**Kick-off: shape sorter cube with hammer and balls**

Parents of children from 10 to 36 months want one toy for sorting shapes and for first hammering. We will sell it as a low-priced set, 200,000 a year. Cost matters in every piece.

**Play**
- There are at least three differently shaped blocks, a hammer, and at least two balls to knock into the cube.
- The child can sort with the cube either way up. A block goes in only through its own opening, even when it is laid on its side, and doesn't fall straight out below.
- In the shop, the blocks stand in the top of the cube. A push of 5 N or less sends one in.
- A ball goes in under 10 to 30 N, and never by its own weight.
- The child gets everything out again unaided, without tipping the cube. Whatever opens for this stays shut while the loaded cube is carried, and opens at 2 to 6 N on every cube we ship. At the end of its travel it takes 30 N on its free edge without lasting damage.

**Size and mass**
- As displayed, with blocks standing in it, the cube is at most 155 mm square and 165 mm high.
- The whole set weighs under 400 g.

**Safety and abuse**
- No loose piece fits in the small-parts cylinder (31.7 mm bore), and no ball passes the 44.5 mm gauge.
- Gaps beside moving joints stay under 5 mm, so that no finger is trapped.
- Nothing comes off under a 90 N pull.
- Nothing breaks under a 110 N squeeze through a 30 mm disc, or in drops from 850 mm onto a hard floor.
- It lives indoors, is chewed, and is wiped clean daily. The colours must not come off.

Processes and suppliers are open.

The designer's answer:

**What a toddler does to it**

The cube has three jobs: it sorts from two faces, takes hammer blows on others, and gives the pieces back. The forces are small in play (5 N on a block, 30 N on a ball) and larger in abuse: a 90 N pull, a 110 N squeeze and an 850 mm drop. With a set of about 0.36 kg, that drop carries 0.36 × 9.8 × 0.85 = 3 J.

**Six sides, three jobs**

Top and bottom are sorting decks, two opposite sides are for hammering, and the last two are doors. A loose lid would be simpler than doors, but the child would have to lift it off with the blocks standing in it, and it gets lost. Two doors close both remaining sides from one tool.

The body could be one deep moulding. At 136 mm deep, even 0.6° of draft costs 1.4 mm a side, and openings in four sides need four sliding cores. I split it into two frames, two walls and two doors, which all come from plain two-plate tools.

The body is 140 mm square. Going to the full 155 mm would scale its area by (155/140)² = 1.23. The body is about 270 g of an estimated 356 g set, so the set would reach about 420 g and miss the mass limit.

**Blocks that fit one way only**

There are four: star, trapezoid, square and triangle. The closest wrong pair is the 37.5 mm square on the trapezoid's opening. The trapezoid is 52 mm wide at one end and 28 mm at the other, so the square overhangs its short end by (37.5 − 28)/2 = 4.75 mm a side. Rounded corners, play and draft take most of that; I estimate that 1.2 mm is left when the child twists the block. With a 34 mm short end the rounded corners would overlap by only about 0.9 mm, and play and the block's inset body take 1.0 mm, so the square's foot would enter.

Each block is 40 mm high. On its side, it is then too tall for the 38.5 mm square opening.

The two decks have their openings left for right of each other. A star dropped from the top lands over the trapezoid's opening and stays in. With the decks aligned, it could fall straight through.

**Standing in the top, then letting go**

The upper openings need to hold a block lightly. Friction in a tight opening would vary with every moulding. Instead each block has a ridge 0.5 mm high, and under each opening hangs a collar, 10.8 mm deep below the deck, with round pips that reach 0.3 mm inside the ridge's outline. The ridge rests on the pips, and the block stands 10.5 to 13.5 mm out of its opening.

A slit beside each pip lets the thin collar spring aside. The collar is 1 mm thick, or 0.8 mm at the star, whose folds stiffen it. I estimate 2 to 3 N to pass. A poking finger could bend such thin tabs, so a U-shaped stop stands about 0.7 mm behind each of the 16 slits. The lower frame has plain openings, and blocks fall through it freely when it is on top.

**Balls that need a blow**

The balls are 46 mm, which clears the 44.5 mm gauge by 1.5 mm. A full ring tight enough to hold one would take well over 100 N by estimate. Three flat pads in each 46.5 mm hole do it instead, and dent the ball by about 0.33 mm each.

The ball is the spring, so it is a soft LDPE shell, 1.5 mm thick. I estimate 17 N to pass, and 12 to 24 N near its seam. A solid ball would hardly dent and would weigh 51 cm³ × 0.92 = 47 g, against about 10 g hollow. Two of them would take the set to about 430 g.

Each wall has two holes on a diagonal. Their centres are 52.3 mm apart, which leaves a web about 7 mm wide between the nearest pads. A raised figure of eight thickens the 3.2 mm wall to 4.4 mm there. In play the cube lies on its skirts, which stand proud of the walls. The blow runs from the wall's edges into fences in the frames, and through ribs into the decks.

**Doors, hinges and fingers**

Each door turns on two moulded pins, 6 mm thick, in sockets of 6.3 mm. Its hinge post is round about the axis and stands 2.0 to 3.1 mm from the wall's edge.

A bead at each end of the free edge clicks past a 1.2 mm spring finger in each frame, with an overlap of 1.2 mm. About 5 N at the finger hole frees it by estimate. Blocks and balls together weigh about 65 g, or 0.6 N, so at rest they don't push it open; the jolts of carrying are to be worked out.

The door swings out 135.5° and then bears on the wall's edge. Its plate grows from 2.4 mm to about 3.4 mm toward the hinge. With 30 N on the free edge, 77 mm from the section beside the post, the stress is 30 × 77 / (90 × 3.34²/6) = 14 MPa. At 2.4 mm throughout it would be 27 MPa, close to PP's yield of about 30.

**Materials and tools for 200,000 sets**

Everything but the balls is PP: it is tough, cheap, and springs well in the thin collars and catches. Colour is moulded in, so nothing can flake when chewed. At this volume injection moulding suits every piece. It asks for draft, even walls and no undercuts. One wall tool runs in two colours, and one tool each serves the doors, the hammer halves and the ball halves. The door's pins lie on its parting line.

**Closing it for good**

Screws would add small parts, and snap hooks would need windows in the rims. I weld instead. PP damps ultrasound, so each wall stands on a step only 5.8 mm from the frame's rim, where the horn presses. The step overlaps the wall's edge by 0.3 mm and melts as a shear joint. Each wall sinks 1 mm into each frame, and the body closes from 138 to 136 mm.

The hammer's two like halves meet in a similar stepped joint. The ball halves are hot-plate welded, and a trap behind the outer lip takes the bead. There are no bought parts.

**Order of assembly**

1. Weld the hammer and the balls, and gauge the balls.
2. Lay the lower frame rim down, and push in both walls.
3. Stand the doors on their lower pins.
4. Set the top frame over walls and pins, and weld both frames.
5. Try the doors and openings, then add the blocks, balls and hammer.

**Check against the brief**

- Size: met, 140 mm square (limit 155) and 148 mm high (limit 165) with the blocks standing.
- Mass: estimated at 356 g, to be weighed.
- Shapes, balls and hammer: met, with four blocks (three asked), two balls (two asked) and one hammer.
- Sorting either way up, nothing falling straight out: met by the reversed decks: the star and triangle, about 45 mm across, land over 38.5 mm openings, and the 37.5 mm square and trapezoid over ones that pass a 33.5 mm circle at most.
- Only the right opening: to be tested, with the square on the trapezoid as the worst pair.
- Block push: estimated at 2 to 3 N, to be tested.
- Ball force: estimated at 12 to 24 N, to be tested. Moulding errors come on top: 0.1 mm of dent is worth about 5 N, so the limits for balls and pads are to be worked out. The pads can be tuned in the tool. A ball weighs 0.1 N, so it never goes in by its own weight.
- Emptying by the child, unaided: to be tested.
- Door release: missed at the ends of tolerance. It is about 5 N as drawn, but I estimate 2 to 9 N when all moulding errors add up. The spring fingers must be thinner and bite deeper, to release at about 3.8 N as drawn: half the stiffness cuts the spread from 7 to 3.5 N, which then runs from 2.3 to 5.8 N. Their strain is to be worked out, and with only 0.2 N to spare, the pull must be measured on mouldings from both ends of tolerance.
- Shut when carried: to be tested.
- 30 N on an open door: missed locally. The plate holds, but the rims of the pockets that core out the hinge post yield from an estimated 25 N. Those pockets must be shallower, by a depth to be worked out; the post then cools more slowly.
- Small parts and ball gauge: met. The blocks are at least 37.5 mm across for a 31.7 mm bore, the balls are 46 mm for a 44.5 mm gauge, and the hammer is 103 mm long.
- Finger gaps: 2.0 to 3.1 mm at the post as drawn, to be gauged through the swing.
- 90 N pull: to be tested. Over two walls with more than 120 mm of weld each, it is under 0.4 N/mm. The door pins, the hammer and the balls are to be pulled too.
- 110 N squeeze: to be tested, with little margin. I estimate 26 MPa in the deck's webs and 27 MPa in the wall's web. The root of one slit by the triangle yields locally; whether it cracks is to be worked out, and if so, its 0.8 mm radius must grow.
- Drops: missed, as the welds have no margin. An edge drop with both doors open loads their ends to about their strength, and a corner drop can open a door. The steps under the walls must stand higher, by an amount to be worked out, so that the walls melt deeper and the welds keep a margin, while the body still closes to 136 mm and leaves the doors their play; welding takes longer. The loose pieces are still to be dropped.
- Chewing and wiping: colour is in the plastic; saliva tests are to be done.
- Cost: not costed; every piece and tool is to be priced before release.

Two limits remain. A deck won't carry a child's whole weight at its middle, and 110 N on a single point of a wall's web would make it yield. A toddler of 15 kg may well stand there, and 150 N gives the deck 26 × 150/110 = 35 MPa, past yield, so it stays bent. The brief and the toy standards ask for 110 N through a 30 mm disc, not for a stool, so both limits stay open: I have to ask the buyer whether the cube must bear these loads. If so, or if that squeeze fails, the webs must get thicker.

The model that follows has none of the three changes to catches, pockets and welds yet, and I won't release it without them: two are to make the doors meet the brief, and one is to keep the cube whole in a drop.

design.py (build123d, millimetres) builds the pieces and their assembly, and ends with product, the parts list, where each made piece names the folder of its shop programs. Its other words: bodies: what moves as one, the first standing still; joins: how the copies of a body hold; joints: a tree, each at 0 in the pose drawn; after: joints that move first; holds_by: the pair that keeps a setting, or hand, or load; loose: taken away before the rest moves; flexible: thin and springy; stops: copies that meet at the end of a range; followers: pushed along until they touch; order: each copy with the way it comes from, and how far; show: about six seconds of the product at work; beside: lies by the product; bends: pressed aside as the other moves; limbs: a latch, tab or flap that bends as part of its piece; yearly: how many are made in a year; spec: the ratings, loads, sizes and flows of such a product; turn: leaves its place by turning.

FILE: design.py
"""Sorting and hammering cube: two frames, two walls, two doors, four blocks, a hammer and two balls."""

from functools import cache
from math import sqrt

from build123d import *


# Body. An inset is measured inward from the widest outline.
WIDTH, HEIGHT = 140, 138
CORNER_R, WAIST = 24.5, 5
CORNER = WIDTH / 2 - CORNER_R  # centre of a corner
SIDE_R = (CORNER**2 + (CORNER_R - WAIST) ** 2 - CORNER_R**2) / (2 * WAIST)
SIDE = WIDTH / 2 - WAIST + SIDE_R  # centre of a hollow side
PANEL_INSET, CROWN = 3, 1.4  # walls and doors
DRAFT, DEEP_DRAFT = 0.6, 1
SHEAR, MELT = 0.3, 1  # ultrasonic shear joints: their interference, and how far each wall sinks into each frame

# Frames. Heights are measured from the rim.
FRAME_T, RIM_R, RIM_W = 2.4, 7.5, 10
SKIRT, SKIRT_LEAN, SKIRT_INSET, SKIRT_EDGE = 22, 7, 2.7, 1.2
BELLY, BELLY_R = 14, 40
SCALLOP, SCALLOP_W = 1.2, 66
DECK, DECK_T, LAND_H, LAND_W, LAND_EDGE = 2.8, 3.4, 1.1, 4, 1
FENCE_INSET, FENCE_T, FENCE_TOP, FENCE_LEAD = 6.45, 1.3, 17, 0.6
RIB_PITCH, RIB_T, RIB_TIP, RIB_FOOT = 29, 1.3, 49.5, 1.5
SEAT = 5.8  # step on which a wall stands, close under the welding horn
COLLAR, SLIT_W, SLIT_OFF = 17, 2, 3.2  # under the top deck only
COLLAR_T, STAR_COLLAR_T = 1, 0.8  # the star's is thinner, as its folds stiffen it
PIP_Z, PIP_R, PIP_GRIP = 15, 2.5, 0.3
STAR_SLIT_OFF = 2  # close to the pip, so that the fold's short side doesn't stiffen the tab
COLLAR_ROOT_R, SLIT_ROOT_R = 0.6, 0.8
TAB_GAP, TAB_STOP_T, TAB_STOP_LEG = 0.7, 1.6, 2.6  # stops behind the collars' tabs; the gap is at their tips
FLOOR, GAP = DECK + DECK_T, HEIGHT - 2 * SKIRT

# Wall
WALL_X, WALL_END, WALL_T, WALL_EDGE = WIDTH / 2 - WAIST - PANEL_INSET, 46.1, 3.2, 1
WALL_TAPER = 1.3  # the edges thin, to find their grooves
HOLE_D, HOLE_AT, HOLE_EDGE = 46.5, 18.5, 0.5
EIGHT_R, EIGHT_H, EIGHT_NECK_R = 28.5, 1.2, 10
GRIP_D = 45.2  # circle over the three pads in a hole

# Door, as it stands when shut
HINGE_X, HINGE_Y, BOSS_D, IDLE_BOSS_D, BOSS_T = 38.5, 63.5, 9.3, 7.8, 1.5
POST_R, POST_BELLY_R = 4.5, 5.6
DOOR_T, DOOR_WEDGE = 2.4, 0.8  # the plate thickens by this angle toward the hinge, where it bears on the wall when wide open
DOOR_END, DOOR_EDGE_R, DOOR_PLAY = 44, 3, 0.9 + MELT
CHANNEL_W, CHANNEL_T, MOUTH_Y = 9.5, 1.8, 58.4
FINGER_HOLE_D, FINGER_HOLE_X = 26, 20.5
DOOR_OPEN, DOOR_SWING = 94, 135.5
PIN_D, PIN_L, SOCKET_L = 6, 10, 18
THRUST_H = 0.55  # cone at each pin's root, which carries the door clear of the skirt
POCKET_W, POCKET_PITCH = 4.6, 22

# Door stop and catch
CATCH_TOP, STOP_X, GUARD_X, GUARD_Y, GUARD_T = 28, 41, 50.3, 52.7, 1.8
BEAD, BEAD_R, BEAD_L = Vector(DOOR_END + 0.3, MOUTH_Y + 1), 1, 3.2
HEEL, KNEE, NOSE, TOE = Vector(45.95, 56.9), Vector(45.95, 59.85), Vector(44.7, 61.65), Vector(45.85, 62.8)
FINGER_T = 1.2

# Blocks: the place of each on the deck, and how far it stands out
BLOCKS = {"Star": (-30, -28.5, 13.5), "Trapezoid": (25.5, -28.5, 13), "Square": (-28.5, 24, 10.5), "Triangle": (28, 30, 10.5)}
STAR_RADII, SQUARE, TRIANGLE_R = (29.5, 14.3), 37.5, 32.5
TRAPEZOID = (52, 28, 37.5)  # its short side is narrowed, so that its opening refuses the square at the mouth
BLOCK_CORNER_R, BLOCK_EDGE, BLOCK_PLAY = 3.7, 1.5, 0.5
BLOCK_H, BLOCK_T, BLOCK_RIM_R = 40, 1.8, 0.6  # too tall to pass any opening on its side
RIDGE_H, RIDGE_FLANK = 0.5, 30
BLOCK_Z = {name: HEIGHT - DECK + LAND_H + out - BLOCK_H for name, (_, _, out) in BLOCKS.items()}
RIDGE_Z = {name: HEIGHT - PIP_Z + sqrt(PIP_R**2 - (PIP_R - PIP_GRIP) ** 2) - z for name, z in BLOCK_Z.items()}

# Hammer
HEAD_L, HEAD_R, BARREL_L, GROOVE_R = 57, 16.5, 41, 15.7
RING_W, RING_R, FACE_R = 9.5, 17.5, 150
HANDLE_L, BUTT_R = 85, 11
NECK_R, NECK_FROM, NECK_TO = 7, 8, 36
EYE_X, EYE_R, EYE_H, EYE_RISE, PUPIL_R = 4.2, 6.5, 1.5, 34, 2.4
SMILE_R, SMILE_W, RELIEF = 6.5, 1.2, 0.4
HAMMER_T, REBATE, REBATE_H, LIP_H, HAMMER_MELT = 2, 1.1, 2, 1.8, 0.7
BUTT, HAMMER_LEAN = Vector(-117.5, -56, 0.7), 9

# Balls: over the 44.5 mm small-ball gauge of EN 71-1. They lie beside the orange wall.
# The soft shell is the spring: it dents 0.33 at each pad of a hole, at 52 N/mm, and passes at about 17 N (12 to 24 N near the seam).
BALL_D, BALL_T = 46, 1.5  # once welded
BALL_MELT, BALL_RIB, BALL_TRAP, BALL_LIP = 0.8, 1, 1, 0.8  # hot-plate joint: each half's melt stock, and the widths across its rim
BALLS_AT = [(-95, 4), (-130, 39)]


def drafted(outline, amount, angle=DRAFT):
    """An extrusion that narrows away from its sketch, or widens if the angle is negative."""
    face = outline.face()
    way = face.normal_at() * amount
    body = Solid.extrude(face, way)
    sides = body.faces() - body.faces().filter_by(Axis((0, 0, 0), way))
    return body.draft(sides, Plane(face.center(), z_dir=way), angle)


def plan(inset, z=0):
    """The cube's outline: four hollow sides between round corners."""
    with BuildSketch(Plane.XY.offset(z)) as outline:
        Rectangle(WIDTH + 40, WIDTH + 40)
        with PolarLocations(SIDE, 4):
            Circle(SIDE_R + inset, mode=Mode.SUBTRACT)
        fillet(outline.vertices(), CORNER_R - inset)
    return outline.sketch


def shape(name, grow=0):
    """A block's outline at its widest."""
    with BuildSketch() as outline:
        if name == "Star":
            Polygon(*[Vector(0, STAR_RADII[k % 2]).rotate(Axis.Z, 36 * k) for k in range(10)], align=None)
        elif name == "Trapezoid":
            front, back, depth = (size / 2 for size in TRAPEZOID)
            Polygon((-front, -depth), (front, -depth), (back, depth), (-back, depth), align=None)
        elif name == "Square":
            Rectangle(SQUARE, SQUARE)
        else:
            RegularPolygon(TRIANGLE_R, 3, rotation=-90)
        fillet(outline.vertices(), BLOCK_CORNER_R)
        if grow:
            offset(amount=grow)
    return outline.sketch


def on_deck(name, z):
    """Where an opening lies on the frame, which is built rim down."""
    x, y, _ = BLOCKS[name]
    return Pos(-x, y, z)


def rib(x0, x1, y0, y1, top):
    """A drafted rib that stands in the frame."""
    with BuildSketch(Plane.XY.offset(top)) as outline, Locations((x0, y0)):
        Rectangle(x1 - x0, y1 - y0, align=Align.MIN)
    return drafted(outline.sketch, RIB_FOOT - top, -DRAFT)


def blade(points, thick, top=CATCH_TOP, foot=RIB_FOOT):
    """A thin upright along a bent line, with round edges."""
    with BuildSketch(Plane.XY.offset(top)) as outline:
        with BuildLine():
            Polyline(points)
            offset(amount=thick / 2)
        make_face()
    return drafted(outline.sketch, foot - top, -DRAFT)


def weld_step():
    """The outer side of the +x groove: a ramp leads the wall's edge onto a step, which it shears as it melts its way down."""
    edge = PANEL_INSET + WALL_TAPER * (1 - SEAT / SKIRT)
    with BuildPart() as step:
        extrude(plan(1), BELLY, both=True)
        add([drafted(plan(edge - 0.05), BELLY + 1, -12), drafted(plan(edge + SHEAR), -BELLY - 1)], mode=Mode.SUBTRACT)
        split(bisect_by=Plane.YZ.offset(WALL_END))
    # Tilted to the draft of the wall's edge
    return Pos(WALL_END, 0, SEAT) * Rot(0, -DRAFT, 0) * Pos(-WALL_END, 0, 0) * step.part


def frame_room():
    """The hollow side of the frame, which follows its rim and its sunk deck."""
    with BuildPart() as room:
        add(drafted(plan(SKIRT_INSET, SKIRT), FRAME_T - SKIRT, DEEP_DRAFT))
        fillet(room.edges().group_by(Axis.Z)[0], RIM_R - FRAME_T)
        add(drafted(plan(RIM_W - 1, FRAME_T), FLOOR - FRAME_T, 45), mode=Mode.SUBTRACT)
        fillet(room.edges().filter_by_position(Axis.Z, FLOOR - 0.1, FLOOR + 0.1), 4)
    return room.part


def fence(end):
    """The fence behind the +x wall's edge, and ribs that carry the hammer's blows from it into the deck."""
    with BuildPart() as body:
        add(drafted(plan(FENCE_INSET, FENCE_TOP), RIB_FOOT - FENCE_TOP, -DEEP_DRAFT))
        chamfer(body.edges().group_by(Axis.Z)[-1], FENCE_LEAD)
        add(drafted(plan(FENCE_INSET + FENCE_T, FENCE_TOP), -FENCE_TOP, DEEP_DRAFT), mode=Mode.SUBTRACT)
        add(rib(end, WIDTH, -WIDTH, WIDTH, SKIRT), mode=Mode.INTERSECT)
        for y in (-RIB_PITCH, 0, RIB_PITCH):
            root = SIDE - sqrt((SIDE_R + FENCE_INSET + FENCE_T / 2) ** 2 - y**2)
            add(rib(RIB_TIP, root, y - RIB_T / 2, y + RIB_T / 2, FENCE_TOP - 1))
    return body.part


def door_catches():
    """The stop and the catch for each door's free edge."""
    with BuildPart() as catches:
        # Spring finger: its nose clicks over the door's bead, and its ramp keeps the door at the stop
        add(blade([HEEL, KNEE, NOSE, TOE], FINGER_T))
        # A guard as tall as the finger shields it and ends its travel. Its short leg, tied to the boss, stops the door
        add(blade([(STOP_X, MOUTH_Y - GUARD_T / 2 - 0.05), (STOP_X, GUARD_Y), (GUARD_X, GUARD_Y), (GUARD_X, NOSE.Y - 0.5)], GUARD_T))
        add(rib(STOP_X - RIB_T / 2, STOP_X + RIB_T / 2, MOUTH_Y - 1, HINGE_Y, SKIRT))
        mirror(about=Plane.XZ)
    return catches.part


@cache
def tray():
    """A frame without its openings: the hinges toward -x, the catches toward +x."""
    # Nothing turns in the bosses beside the catches: a door's pin is too thick for them, so it can't be fitted there
    bosses = [(x, s, d) for x, d in ((-HINGE_X, BOSS_D), (HINGE_X, IDLE_BOSS_D)) for s in (-1, 1)]
    with BuildPart() as frame:
        # Bellied skirt with a round rim
        add([drafted(plan(0, BELLY), height, SKIRT_LEAN) for height in (SKIRT - BELLY, -BELLY)])
        fillet(frame.edges().filter_by(Plane.XY).group_by(Axis.Z)[1], BELLY_R)
        fillet(frame.edges().group_by(Axis.Z)[0], RIM_R)
        # The skirt's edge dips between the corners
        with BuildSketch(Plane.XZ, Plane.YZ):
            with BuildLine():
                dip = ThreePointArc((-SCALLOP_W / 2, SKIRT), (0, SKIRT - SCALLOP), (SCALLOP_W / 2, SKIRT))
                Line(dip @ 1, dip @ 0)
            make_face()
        extrude(amount=WIDTH, both=True, mode=Mode.SUBTRACT)
        fillet(frame.faces().filter_by(GeomType.CONE).edges().filter_by_position(Axis.Z, SKIRT - SCALLOP - 0.1, SKIRT + 0.1), SKIRT_EDGE)
        # Hollowed out, but for the steps of the welds and four bosses
        with BuildPart(mode=Mode.SUBTRACT):
            add(frame_room())
            with PolarLocations(0, 2):
                add(weld_step(), mode=Mode.SUBTRACT)
            for x, s, d in bosses:
                with BuildSketch(Plane.XY.offset(SKIRT + 1), mode=Mode.PRIVATE) as boss, Locations((x, s * (HINGE_Y + d / 2))):
                    SlotCenterToCenter(d, d, rotation=90)
                add(drafted(boss.sketch, -SKIRT, -DRAFT), mode=Mode.SUBTRACT)
        add([fence(GUARD_X - 0.5), Rot(0, 0, 180) * fence(WALL_END + 0.5), door_catches()])
        for x, s, d in bosses:
            with Locations((x, s * HINGE_Y, SKIRT)):
                Cone(d / 2 - BOSS_T - 0.2, d / 2 - BOSS_T, SOCKET_L, align=(Align.CENTER, Align.CENTER, Align.MAX), mode=Mode.SUBTRACT)
        # Sunk deck
        add(drafted(plan(RIM_W), DECK, 45), mode=Mode.SUBTRACT)
        fillet(frame.faces().sort_by(Axis.Z)[0].inner_wires()[0].edges(), 3)
    return frame.part


def opening(name, end, play=BLOCK_PLAY):
    """The room in which a block passes the deck, narrowest at its inner end."""
    return drafted(on_deck(name, end) * shape(name, play), -end, -DEEP_DRAFT)


def with_openings(body, end):
    """Each opening lies in a low land, and has a round mouth."""
    with BuildPart() as frame:
        add(body)
        # The lands end within the rim's wall
        with BuildPart():
            add([drafted(on_deck(name, DECK) * shape(name, BLOCK_PLAY + LAND_W), -LAND_H, 45) for name in BLOCKS])
            extrude(plan(RIM_W), FLOOR, mode=Mode.INTERSECT)
        add([opening(name, end) for name in BLOCKS], mode=Mode.SUBTRACT)
        lands = frame.faces().filter_by_position(Axis.Z, DECK - LAND_H - 0.01, DECK - LAND_H + 0.01).filter_by(Plane.XY)
        fillet([edge for land in lands for edge in land.inner_wires().edges()], LAND_EDGE)
    return frame.part


def tab_stop(track):
    """A U-shaped rib behind a slit, as seen from the pip. Its legs end on the track, one behind the pip and one behind
    the slit's other edge, and stop both tabs when a finger or the hammer's handle pushes them aside"""
    near, far = (track.wire().closest_points((x, 0, 0))[0] for x in (0, -2 * SLIT_OFF))
    back = far.Y - TAB_STOP_LEG
    return blade([near, (near.X, back), (far.X, back), far], TAB_STOP_T, COLLAR - PIP_Z, FLOOR - 1 - PIP_Z)


def collar(name):
    """Guides a block. A pip on each side, or in each notch of the star, holds the block level by its ridge.
    A slit beside the pip lets the collar spring, so that a touch of 2 to 3 N sends the block through"""
    outline = shape(name, PIP_R - PIP_GRIP).wire().order_edges()
    sides, thick = (outline.sort_by_distance((0, 0, 0))[:5], STAR_COLLAR_T) if name == "Star" else (outline.filter_by(GeomType.LINE), COLLAR_T)
    spots = [on_deck(name, PIP_Z) * Plane(side @ 0.5, x_dir=side % 0.5).location for side in sides]
    with BuildPart() as ring:
        add(drafted(on_deck(name, COLLAR) * shape(name, BLOCK_PLAY + thick), DECK + 0.5 - COLLAR, -DEEP_DRAFT))
        # Round root, on a foot that reaches down to the deck where that slopes away
        add(drafted(on_deck(name, FLOOR) * shape(name, BLOCK_PLAY + thick + 1), DECK + 0.5 - FLOOR, -DEEP_DRAFT))
        fillet(ring.edges(Select.NEW).group_by(Axis.Z)[-1], COLLAR_ROOT_R)
        with BuildPart(mode=Mode.SUBTRACT):
            add(opening(name, COLLAR))
            with Locations(spots):
                Sphere(PIP_R, mode=Mode.SUBTRACT)
        with BuildSketch(Plane.XY.offset(COLLAR - PIP_Z + 1), mode=Mode.PRIVATE) as slit, Locations((-STAR_SLIT_OFF if name == "Star" else -SLIT_OFF, 0)):
            Rectangle(SLIT_W, 9)
        notch = drafted(slit.sketch, FLOOR + 0.1 - COLLAR - 1)
        with Locations(spots):
            add(notch.fillet(SLIT_ROOT_R, notch.edges().group_by(Axis.Z)[0].filter_by(Axis.Y)), mode=Mode.SUBTRACT)
            add(tab_stop(spots[0].inverse() * on_deck(name, PIP_Z) * shape(name, BLOCK_PLAY + thick + TAB_GAP + TAB_STOP_T / 2)))
    return ring.part


def make_frame():
    """The lower frame. Its openings are plain: turned up, it lets the right block fall through untouched."""
    return with_openings(tray(), FLOOR)


def make_top_frame():
    """Turned over, it has its hinges and catches above those of the lower frame."""
    with BuildPart() as frame:
        add(with_openings(tray().mirror(Plane.YZ), COLLAR))
        # The ribs are cut back, to leave the collars free
        add([drafted(on_deck(name, FLOOR) * shape(name, BLOCK_PLAY + COLLAR_T + SLIT_W + 0.2), COLLAR, -DRAFT) for name in BLOCKS], mode=Mode.SUBTRACT)
        add([collar(name) for name in BLOCKS])
    return frame.part


def panel(inset, thick, path, tip=HEIGHT / 2, taper=0):
    """A crowned panel along a part of the outline, with a straight tongue at each edge."""
    outward = (path % 0).cross(Vector(0, 0, 1))
    with BuildPart() as body:
        with BuildSketch(Plane(path @ 0, x_dir=outward, z_dir=-(path % 0))):
            with BuildLine():
                outer, inner = -inset, -inset - thick
                for x in (outer, inner):
                    ThreePointArc((x, -GAP / 2), (x + CROWN, 0), (x, GAP / 2))
                for s in (-1, 1):
                    Polyline((outer, s * GAP / 2), (outer - taper, s * tip), (inner, s * tip), (inner, s * GAP / 2))
            make_face()
        sweep(path=path)
    return body.part


def wall_path():
    """The outline's +x side and the two corners beside it."""
    turn = Vector(CORNER, -CORNER) + Vector(SIDE - CORNER, CORNER).normalized() * CORNER_R
    with BuildLine() as path:
        RadiusArc((CORNER, -WIDTH / 2), turn, -CORNER_R)
        RadiusArc(turn, (turn.X, -turn.Y), SIDE_R)
        RadiusArc((turn.X, -turn.Y), (CORNER, WIDTH / 2), -CORNER_R)
    return path.wire()


def door_path():
    """The outline's -y side."""
    with BuildLine() as path:
        CenterArc((0, -SIDE), SIDE_R, 105, -30)
    return path.wire()


def door_inside(depth=DOOR_T):
    """All that lies behind the door's plate, which is that thick at the channel."""
    return panel(PANEL_INSET + depth, 12, door_path()).rotate(Axis((DOOR_END - CHANNEL_W, -HINGE_Y, 0), (0, 0, 1)), -DOOR_WEDGE)


def make_wall():
    with BuildPart() as wall:
        add(panel(PANEL_INSET, WALL_T, wall_path(), taper=WALL_TAPER))
        with BuildSketch(Plane.YZ.offset(WALL_END), mode=Mode.PRIVATE) as limits:
            Rectangle(2 * WIDTH, HEIGHT - 2 * SEAT)
        add(drafted(limits.sketch, CORNER_R + 1), mode=Mode.INTERSECT)
        fillet(wall.faces().group_by(Axis.X)[0].edges().filter_by(lambda edge: edge.length > 2 * WALL_T), WALL_EDGE)
        # Raised figure of eight round the holes
        with BuildPart():
            with BuildSketch(Plane.YZ.offset(WALL_X), mode=Mode.PRIVATE) as eight:
                with Locations((HOLE_AT, HOLE_AT), (-HOLE_AT, -HOLE_AT)):
                    Circle(EIGHT_R)
                fillet(eight.vertices().sort_by_distance((0, 0, 0))[:2], EIGHT_NECK_R)
            add(drafted(eight.sketch, 8, 20))
            add(panel(PANEL_INSET - EIGHT_H, EIGHT_H + 1, wall_path()), mode=Mode.INTERSECT)
        # Ball holes, each with three flat pads that grip the ball
        with BuildSketch(Plane.YZ.offset(WALL_X - 4), mode=Mode.PRIVATE) as hole, Locations((HOLE_AT, HOLE_AT)):
            Circle(HOLE_D / 2)
            RegularPolygon(GRIP_D / 2, 3, major_radius=False, rotation=45, mode=Mode.INTERSECT)
        for turn in (0, 180):
            add(drafted(hole.sketch, 14, -DRAFT), rotation=(turn, 0, 0), mode=Mode.SUBTRACT)
            chamfer(wall.edges(Select.NEW).filter_by(GeomType.BSPLINE), HOLE_EDGE)
    return wall.part

def make_door():
    top, mouth = GAP / 2 - DOOR_PLAY, Plane.XZ.offset(MOUTH_Y)
    with BuildPart() as door:
        # Plate, whose edges follow the dip of the skirts
        add(panel(PANEL_INSET, 12, door_path()))
        with BuildSketch(mouth, mode=Mode.PRIVATE) as outline:
            with BuildLine():
                edge = ThreePointArc((-SCALLOP_W / 2 + 2, top), (0, top + SCALLOP - 0.2), (SCALLOP_W / 2 - 2, top))
                Polyline(edge @ 1, (DOOR_END, top), (DOOR_END, 0))
                Polyline(edge @ 0, (-HINGE_X, top), (-HINGE_X, 0))
                mirror(about=Plane.XZ)
            make_face()
        add(drafted(outline.sketch, 12), mode=Mode.INTERSECT)
        fillet(door.faces().sort_by(Axis.X)[-1].edges().sort_by(Axis.Y)[0], DOOR_EDGE_R)
        # Its inside is hollowed out, but for a channel along the free edge
        with BuildSketch(mouth.offset(-6), mode=Mode.PRIVATE) as field, Locations((DOOR_END - CHANNEL_W, 0)):
            Rectangle(WIDTH, HEIGHT, align=(Align.MAX, Align.CENTER))
        with BuildSketch(mouth, mode=Mode.PRIVATE) as channel, Locations((DOOR_END - CHANNEL_W / 2, 0)):
            Rectangle(CHANNEL_W - 2 * CHANNEL_T, 2 * (top - CHANNEL_T))
        with BuildPart(mode=Mode.SUBTRACT):
            add([drafted(field.sketch, 18), drafted(channel.sketch, 12)])
            add(door_inside(), mode=Mode.INTERSECT)
        # Barrel-shaped hinge post. The pin at each end tapers, so that it bears at its root.
        with BuildSketch(Plane.XZ.shift_origin((-HINGE_X, 0, 0)).offset(HINGE_Y)):
            with BuildLine():
                barrel = TangentArc((POST_BELLY_R, 0), (POST_R, top + 0.05), tangent=(0, 1))
                Polyline(barrel @ 1, (PIN_D / 2, top + THRUST_H), (PIN_D / 2 - 0.2, top + PIN_L - 2), (PIN_D / 4, top + PIN_L), (0, top + PIN_L), (0, 0))
                mirror(about=Plane.XZ)
            make_face()
        revolve(axis=Axis((-HINGE_X, -HINGE_Y, 0), (0, 0, 1)))
        # Pockets core out the post from the outside
        with BuildSketch(Plane.XZ.offset(HINGE_Y - POST_R + DOOR_T), mode=Mode.PRIVATE) as pocket:
            SlotOverall(POCKET_PITCH - 2, POCKET_W, rotation=90)
        with Locations([(-HINGE_X, 0, (k - 1.5) * POCKET_PITCH) for k in range(4)]):
            add(drafted(pocket.sketch, 10, -1), mode=Mode.SUBTRACT)
        # Finger hole
        with BuildSketch(Plane.XZ), Locations((FINGER_HOLE_X, 0)):
            Circle(FINGER_HOLE_D / 2)
        extrude(amount=WIDTH, mode=Mode.SUBTRACT)
        fillet(door.edges(Select.NEW).filter_by(GeomType.BSPLINE), HOLE_EDGE)
        # A bead at each end of the free edge clicks past a spring finger
        with Locations([(BEAD.X, -BEAD.Y, s * (top - BEAD_L / 2 - 0.2)) for s in (-1, 1)]):
            Cylinder(BEAD_R, BEAD_L)
    return door.part

def make_block(name):
    """A cup, open below, with a round rim. It is widest at a low ridge, which lies hidden in the collar."""
    ridge, ceiling = Pos(0, 0, RIDGE_Z[name]), BLOCK_H - BLOCK_T
    with BuildPart() as block:
        add([drafted(ridge * shape(name, -RIDGE_H), height) for height in (BLOCK_H - RIDGE_Z[name], -RIDGE_Z[name])])
        fillet(block.edges().group_by(Axis.Z)[-1], BLOCK_EDGE)
        add([drafted(ridge * shape(name), height, RIDGE_FLANK) for height in (1.2, -1.2)])
        extrude(shape(name, -RIDGE_H - BLOCK_T), ceiling, taper=DRAFT, mode=Mode.SUBTRACT)
        fillet(block.edges().filter_by_position(Axis.Z, ceiling - 0.1, ceiling + 0.1), BLOCK_RIM_R)
        fillet(block.edges().group_by(Axis.Z)[0], BLOCK_RIM_R)
    return block.part


def make_star():
    return make_block("Star")


def make_trapezoid():
    return make_block("Trapezoid")


def make_square():
    return make_block("Square")


def make_triangle():
    return make_block("Triangle")


def hammer_body(inset):
    """The hammer's skin at that depth. The head's axis is x, and the handle hangs down."""
    with BuildPart() as body:
        # Barrel head, with a groove, a ring and a domed face at each end
        with BuildSketch() as head:
            with Locations((HEAD_L / 2 - RING_W + inset, 0)):
                Rectangle(RING_W, 2 * (RING_R - inset), align=(Align.MIN, Align.CENTER))
            with Locations((HEAD_L / 2 - FACE_R, 0)):
                Circle(FACE_R - inset, mode=Mode.INTERSECT)
            fillet(head.vertices().filter_by(lambda v: abs(v.Y) > 1), 4 - inset)
            mirror(about=Plane.YZ)
            RectangleRounded(BARREL_L - 2 * inset, 2 * (HEAD_R - inset), 3 - inset)
            Rectangle(HEAD_L - RING_W, 2 * (GROOVE_R - inset))
            split(bisect_by=Plane.XZ, keep=Keep.BOTTOM)
        revolve(axis=Axis.X)
        # Handle, which swells toward its rounded end
        with BuildSketch(Plane.XZ) as handle:
            with BuildLine():
                side = ThreePointArc((NECK_R - inset, -NECK_FROM), (NECK_R - inset, -NECK_TO), (BUTT_R - inset, 1 + inset - HANDLE_L))
                end = TangentArc((0, inset - HANDLE_L), side @ 1, tangent=(1, 0))
                Polyline(end @ 0, (0, -NECK_FROM), side @ 0)
            make_face()
            fillet(handle.vertices().sort_by(Axis.X)[-1], 5 - inset)
        revolve(axis=Axis.Z)
        fillet(body.edges().filter_by(GeomType.BSPLINE), 4 + inset)
    return body.part


def make_hammer_half():
    """The half toward -y. Two of them, face to face, make the hammer."""
    eyes = [Rot(-EYE_RISE, 0, 0) * Pos(x, EYE_R - EYE_H - HEAD_R, 0) for x in (-EYE_X, EYE_X)]
    with BuildPart() as half:
        add(hammer_body(0))
        # Two oval eyes with pupils, and a smile. The hammer's far side has them too
        with BuildSketch(Plane.XZ, mode=Mode.PRIVATE) as oval:
            Ellipse(EYE_R, EYE_R + 1)
            split(bisect_by=Plane.YZ)
        eye = revolve(oval.sketch, Axis.Z, mode=Mode.PRIVATE)
        with Locations(eyes):
            add(eye)
            with Locations((0, PUPIL_R - EYE_R - RELIEF, 0)):
                Sphere(PUPIL_R)
        with BuildPart(mode=Mode.SUBTRACT):
            with BuildSketch(Plane.XZ):
                with BuildLine(mode=Mode.PRIVATE) as smile:
                    CenterArc((0, -1), SMILE_R, 185, 170)
                SlotArc(smile.wire(), SMILE_W)
            extrude(amount=HEAD_R + 1)
            Cylinder(HEAD_R - RELIEF, HEAD_L, rotation=(0, 90, 0), mode=Mode.SUBTRACT)
        add(hammer_body(HAMMER_T), mode=Mode.SUBTRACT)
        split(bisect_by=Plane.XZ)
        # Shear joint: a rebate on one side of the handle, and on the other a lip, whose tip guides and whose root melts
        root, rebate, hollow = (section(hammer_body(depth), Plane.XZ, mode=Mode.PRIVATE) for depth in (REBATE - SHEAR, REBATE, HAMMER_T))
        extrude(split(rebate, Plane.YZ, Keep.BOTTOM, mode=Mode.PRIVATE), REBATE_H, dir=(0, -1, 0), mode=Mode.SUBTRACT)
        for outside, height in ((rebate, LIP_H), (root, HAMMER_MELT)):
            extrude(split(outside - hollow, Plane.YZ.offset(0.2), mode=Mode.PRIVATE), height, dir=(0, 1, 0))
    return half.part


def make_ball_half():
    """Two of them make a closed ball. Their ribs are melted on a hot plate, and pressed together until the lips meet at the equator."""
    rib_r = BALL_D / 2 - BALL_LIP - BALL_TRAP
    with BuildPart() as half:
        Sphere(BALL_D / 2)
        split(bisect_by=Plane.XY)
        # The trap behind the lip takes the weld's bead, so that none stands on the ball
        with BuildSketch():
            Circle(rib_r + BALL_TRAP)
        extrude(amount=BALL_TRAP, mode=Mode.SUBTRACT)
        # The rib stands past the equator by the melt stock
        with BuildSketch(Plane.XY.offset(-BALL_MELT)):
            Circle(rib_r)
        extrude(amount=BALL_MELT + BALL_TRAP)
        # Hollow, with a drafted bore in the thick rim
        with BuildPart(mode=Mode.SUBTRACT):
            with BuildSketch(Plane.XY.offset(-BALL_MELT)):
                Circle(rib_r - BALL_RIB)
            extrude(amount=BALL_D, taper=DEEP_DRAFT)
            Sphere(BALL_D / 2 - BALL_T, mode=Mode.INTERSECT)
    return half.part


if __name__ == "__main__":
    wall, door, half, shell = make_wall(), make_door(), make_hammer_half(), make_ball_half()
    middle = Pos(0, 0, HEIGHT / 2)
    swung = Pos(-HINGE_X, -HINGE_Y) * Rot(0, 0, -DOOR_OPEN) * Pos(HINGE_X, HINGE_Y)
    stood = Pos(BUTT) * Rot(0, HAMMER_LEAN, 0) * Pos(0, 0, HANDLE_L)
    posted = {name: Pos(x, y, BLOCK_Z[name]) for name, (x, y, _) in BLOCKS.items()}
    assembly = Compound(children=[
        Location() * make_frame(),  # Frame-1
        Location((0, 0, HEIGHT), (0, 180, 0)) * make_top_frame(),  # Top frame-1
        middle * wall,  # Blue wall-1
        middle * Rot(0, 0, 180) * wall,  # Orange wall-1
        middle * swung * door,  # Door-1
        middle * Rot(180, 0, 0) * door,  # Door-2
        posted["Star"] * make_star(),  # Star-1
        posted["Trapezoid"] * make_trapezoid(),  # Trapezoid-1
        posted["Square"] * make_square(),  # Square-1
        posted["Triangle"] * make_triangle(),  # Triangle-1
        *[stood * Rot(0, 0, turn) * Pos(0, -HAMMER_MELT / 2) * half for turn in (0, 180)],  # Hammer half
        *[Pos(x, y, BALL_D / 2) * Rot(0, turn, 0) * Pos(0, 0, BALL_MELT) * shell for x, y in BALLS_AT for turn in (-90, 90)],  # Ball half
    ])

FRAMES, WALLS = ["Frame-1", "Top frame-1"], ["Blue wall-1", "Orange wall-1"]
HAMMER = ["Hammer half-1", "Hammer half-2"]
BALLS = {"ball": ["Ball half-1", "Ball half-2"], "second ball": ["Ball half-3", "Ball half-4"]}
COLOURS = {"Star": "#e8237f", "Trapezoid": "#fb7316", "Square": "#e9cb27", "Triangle": "#84d0d2"}
DROP = {name.lower(): FLOOR - z for name, z in BLOCK_Z.items()}
LAID = Vector(*BALLS_AT[0], BALL_D / 2)
CARRIED, ARC = Vector(LAID.X, -HOLE_AT, HEIGHT / 2 + HOLE_AT), 60
ELBOW = LAID + (CARRIED - LAID).rotate(Axis.X, ARC)
SEATED, THROUGH, INSIDE = (x - LAID.X for x in (-WALL_X - 9, -WALL_X + 4.5, -BALL_D / 2))
WRIST, AIM, BACKSWING = BUTT - Vector(12, 0, 0), CARRIED.Y - BUTT.Y, -45
# Each spring finger: its frame, its door, the side of the cube, and the way that the frame faces
CATCHES = {"front lower catch": ("Frame-1", "Door-1", -1, 1), "front upper catch": ("Top frame-1", "Door-1", -1, -1),
           "rear lower catch": ("Frame-1", "Door-2", 1, 1), "rear upper catch": ("Top frame-1", "Door-2", 1, -1)}


def catch(name):
    frame, _, side, up = CATCHES[name]
    xs = sorted(up * x for x in (NOSE.X - FINGER_T, HEEL.X + FINGER_T))
    ys = sorted(side * y for y in (HEEL.Y - FINGER_T, TOE.Y + FINGER_T))
    root = [TOE.X, side * NOSE.Y, HEIGHT / 2 - up * (HEIGHT / 2 - FRAME_T)]
    return {"name": name, "of": frame, "box": list(zip(xs, ys, (FLOOR + 0.3, CATCH_TOP + 1))), "at": root, "axis": [0, up, 0], "range": [0, 3.5]}


product = {
    "name": "Shape sorter and hammering cube, a toy",
    "yearly": 200000,
    "pieces": {
        "Frame": {"folder": "frame", "material": "PP", "finish": "#f1eeec plastic"},
        "Top frame": {"folder": "top_frame", "material": "PP", "finish": "#f1eeec plastic"},
        "Blue wall": {"folder": "wall", "material": "PP", "finish": "#00a9dc plastic"},
        "Orange wall": {"folder": "wall", "material": "PP", "finish": "#f2620f plastic"},
        "Door": {"folder": "door", "material": "PP", "finish": "#c6c812 plastic"},
        **{name: {"folder": name.lower(), "material": "PP", "finish": f"{colour} plastic"} for name, colour in COLOURS.items()},
        "Hammer half": {"folder": "hammer_half", "material": "PP", "finish": "#f01c1c plastic"},
        "Ball half": {"folder": "ball_half", "material": "LDPE", "finish": "#e9cb27 plastic", "flexible": True},
    },
    "bodies": {"cube": [], "front door": ["Door-1"], "rear door": ["Door-2"], "hammer": HAMMER, **BALLS, **{name.lower(): [f"{name}-1"] for name in BLOCKS}},
    # Walls and hammer halves stand on their unmelted steps, and ball halves on their unmelted ribs.
    # Welding closes the cube by 2 x MELT, to a set height, and each ball by 2 x BALL_MELT, to a sphere
    "joins": [[wall, frame, "weld"] for wall in WALLS for frame in FRAMES] + [[*halves, "weld"] for halves in (HAMMER, *BALLS.values())],
    "joints": [
        # A door is held only when shut, by a spring finger in each frame; open, it swings freely
        {"name": "front door", "type": "hinge", "on": "cube", "moves": "front door", "at": [-HINGE_X, -HINGE_Y, HEIGHT / 2], "axis": [0, 0, 1],
         "range": [DOOR_OPEN - DOOR_SWING, DOOR_OPEN], "holds_by": ["Door-1", "Frame-1"]},
        {"name": "rear door", "type": "hinge", "on": "cube", "moves": "rear door", "at": [-HINGE_X, HINGE_Y, HEIGHT / 2], "axis": [0, 0, 1],
         "range": [0, DOOR_SWING], "holds_by": ["Door-2", "Frame-1"]},
        # A block is guided only in its collar. Past the pips it falls freely, and is taken out through a door
        *[{"name": name.lower(), "type": "slide", "on": "cube", "moves": name.lower(), "at": [x, y, BLOCK_Z[name]], "axis": [0, 0, 1],
           "range": [DROP[name.lower()], HEIGHT], "loose": True, "holds_by": [f"{name}-1", "Top frame-1"]} for name, (x, y, _) in BLOCKS.items()],
        {"name": "hammer", "type": "turn-slide", "on": "cube", "moves": "hammer", "at": list(WRIST), "axis": [0, 1, 0],
         "range": {"slide": [0, AIM], "turn": [BACKSWING, 0]}, "loose": True, "holds_by": "hand"},
        {"name": "ball", "type": "turn-slide", "on": "cube", "moves": "ball", "at": list(ELBOW), "axis": [1, 0, 0],
         "range": {"slide": [0, INSIDE], "turn": [0, ARC]}, "after": {"hammer.turn": BACKSWING, "ball.turn": ARC}, "loose": True, "holds_by": "hand"},
        {"name": "second ball", "type": "slide", "on": "cube", "moves": "second ball", "at": [*BALLS_AT[1], BALL_D / 2], "axis": [0, 0, 1],
         "range": [0, HEIGHT], "loose": True},
    ],
    "stops": [
        {"joint": "front door", "at": DOOR_OPEN, "between": ["Door-1", "Frame-1"]},
        {"joint": "front door", "at": DOOR_OPEN - DOOR_SWING, "between": ["Door-1", "Orange wall-1"]},
        {"joint": "rear door", "at": 0, "between": ["Door-2", "Frame-1"]},
        {"joint": "rear door", "at": DOOR_SWING, "between": ["Door-2", "Orange wall-1"]},
    ],
    "limbs": [catch(name) for name in CATCHES],
    "followers": [{"joint": name, "between": [name, door], "toward": -1} for name, (_, door, _, _) in CATCHES.items()],
    "bends": [[half, "Orange wall-1"] for half in BALLS["ball"]],
    "order": [
        {"put": ["Frame-1"]},
        {"put": WALLS, "from": [0, 0, 1], "travel": 30},
        {"put": ["Door-1", "Door-2"], "from": [0, 0, 1], "travel": 120},
        {"put": ["Top frame-1"], "from": [0, 0, 1], "travel": 30},
        {"put": [f"{name}-1" for name in BLOCKS], "from": [0, 0, 1], "travel": 40},
        {"group": "hammer", "steps": [{"put": HAMMER[:1]}, {"put": HAMMER[1:], "from": [0, 1, 0], "travel": 20}]},
        *[{"group": name, "steps": [{"put": halves[:1]}, {"put": halves[1:], "from": [1, 0, 0], "travel": 20}]} for name, halves in BALLS.items()],
        *[{"put": [f"@{name}"], "from": [0, 0, 1], "travel": 160} for name in ("hammer", *BALLS)],
    ],
    "show": [
        *[{"move": {name: drop}, "seconds": 0.3} for name, drop in DROP.items()],
        {"move": {"hammer.turn": BACKSWING}, "seconds": 0.4},
        {"move": {"ball.turn": ARC}, "seconds": 0.6},
        {"move": {"ball.slide": SEATED, "hammer.slide": AIM}, "seconds": 0.6},
        {"move": {"hammer.turn": -13}, "seconds": 0.2},
        {"move": {"hammer.turn": -4, "ball.slide": THROUGH}, "seconds": 0.1},
        {"move": {"ball.slide": INSIDE}, "seconds": 0.2},
        {"move": {"hammer.turn": BACKSWING, "ball.turn": 44}, "seconds": 0.4},
        {"move": {"front door": DOOR_OPEN}, "seconds": 1.1},
        {"move": {"front door": 0, "rear door": 90}, "seconds": 1.2},
    ],
    "spec": {
        # The toy standards' short trials: a pull of 90 N, a squeeze of 110 N and a torque of 0.34 N m
        "loads": [{"on": "Top frame-1", "newtons": 90, "way": [0, 0, 1]},
                  {"on": "Door-1", "newtons": 90, "way": [0, -1, 0]},
                  {"on": "Top frame-1", "newtons": 110, "way": [0, 0, -1], "at": [0, 0, HEIGHT - DECK]},
                  {"on": "Blue wall-1", "newtons": 110, "way": [-1, 0, 0], "at": [WALL_X, 0, HEIGHT / 2]},
                  {"joint": "front door", "newton_metres": 0.34},
                  # A child pushes the door's edge open against its stop
                  {"on": "Door-1", "newtons": 30, "way": [-1, 0, 0], "at": [-DOOR_END, -HINGE_Y - HINGE_X - DOOR_END + 2, HEIGHT / 2]}],
    },
    "beside": [*HAMMER, *BALLS["ball"], *BALLS["second ball"]],
}
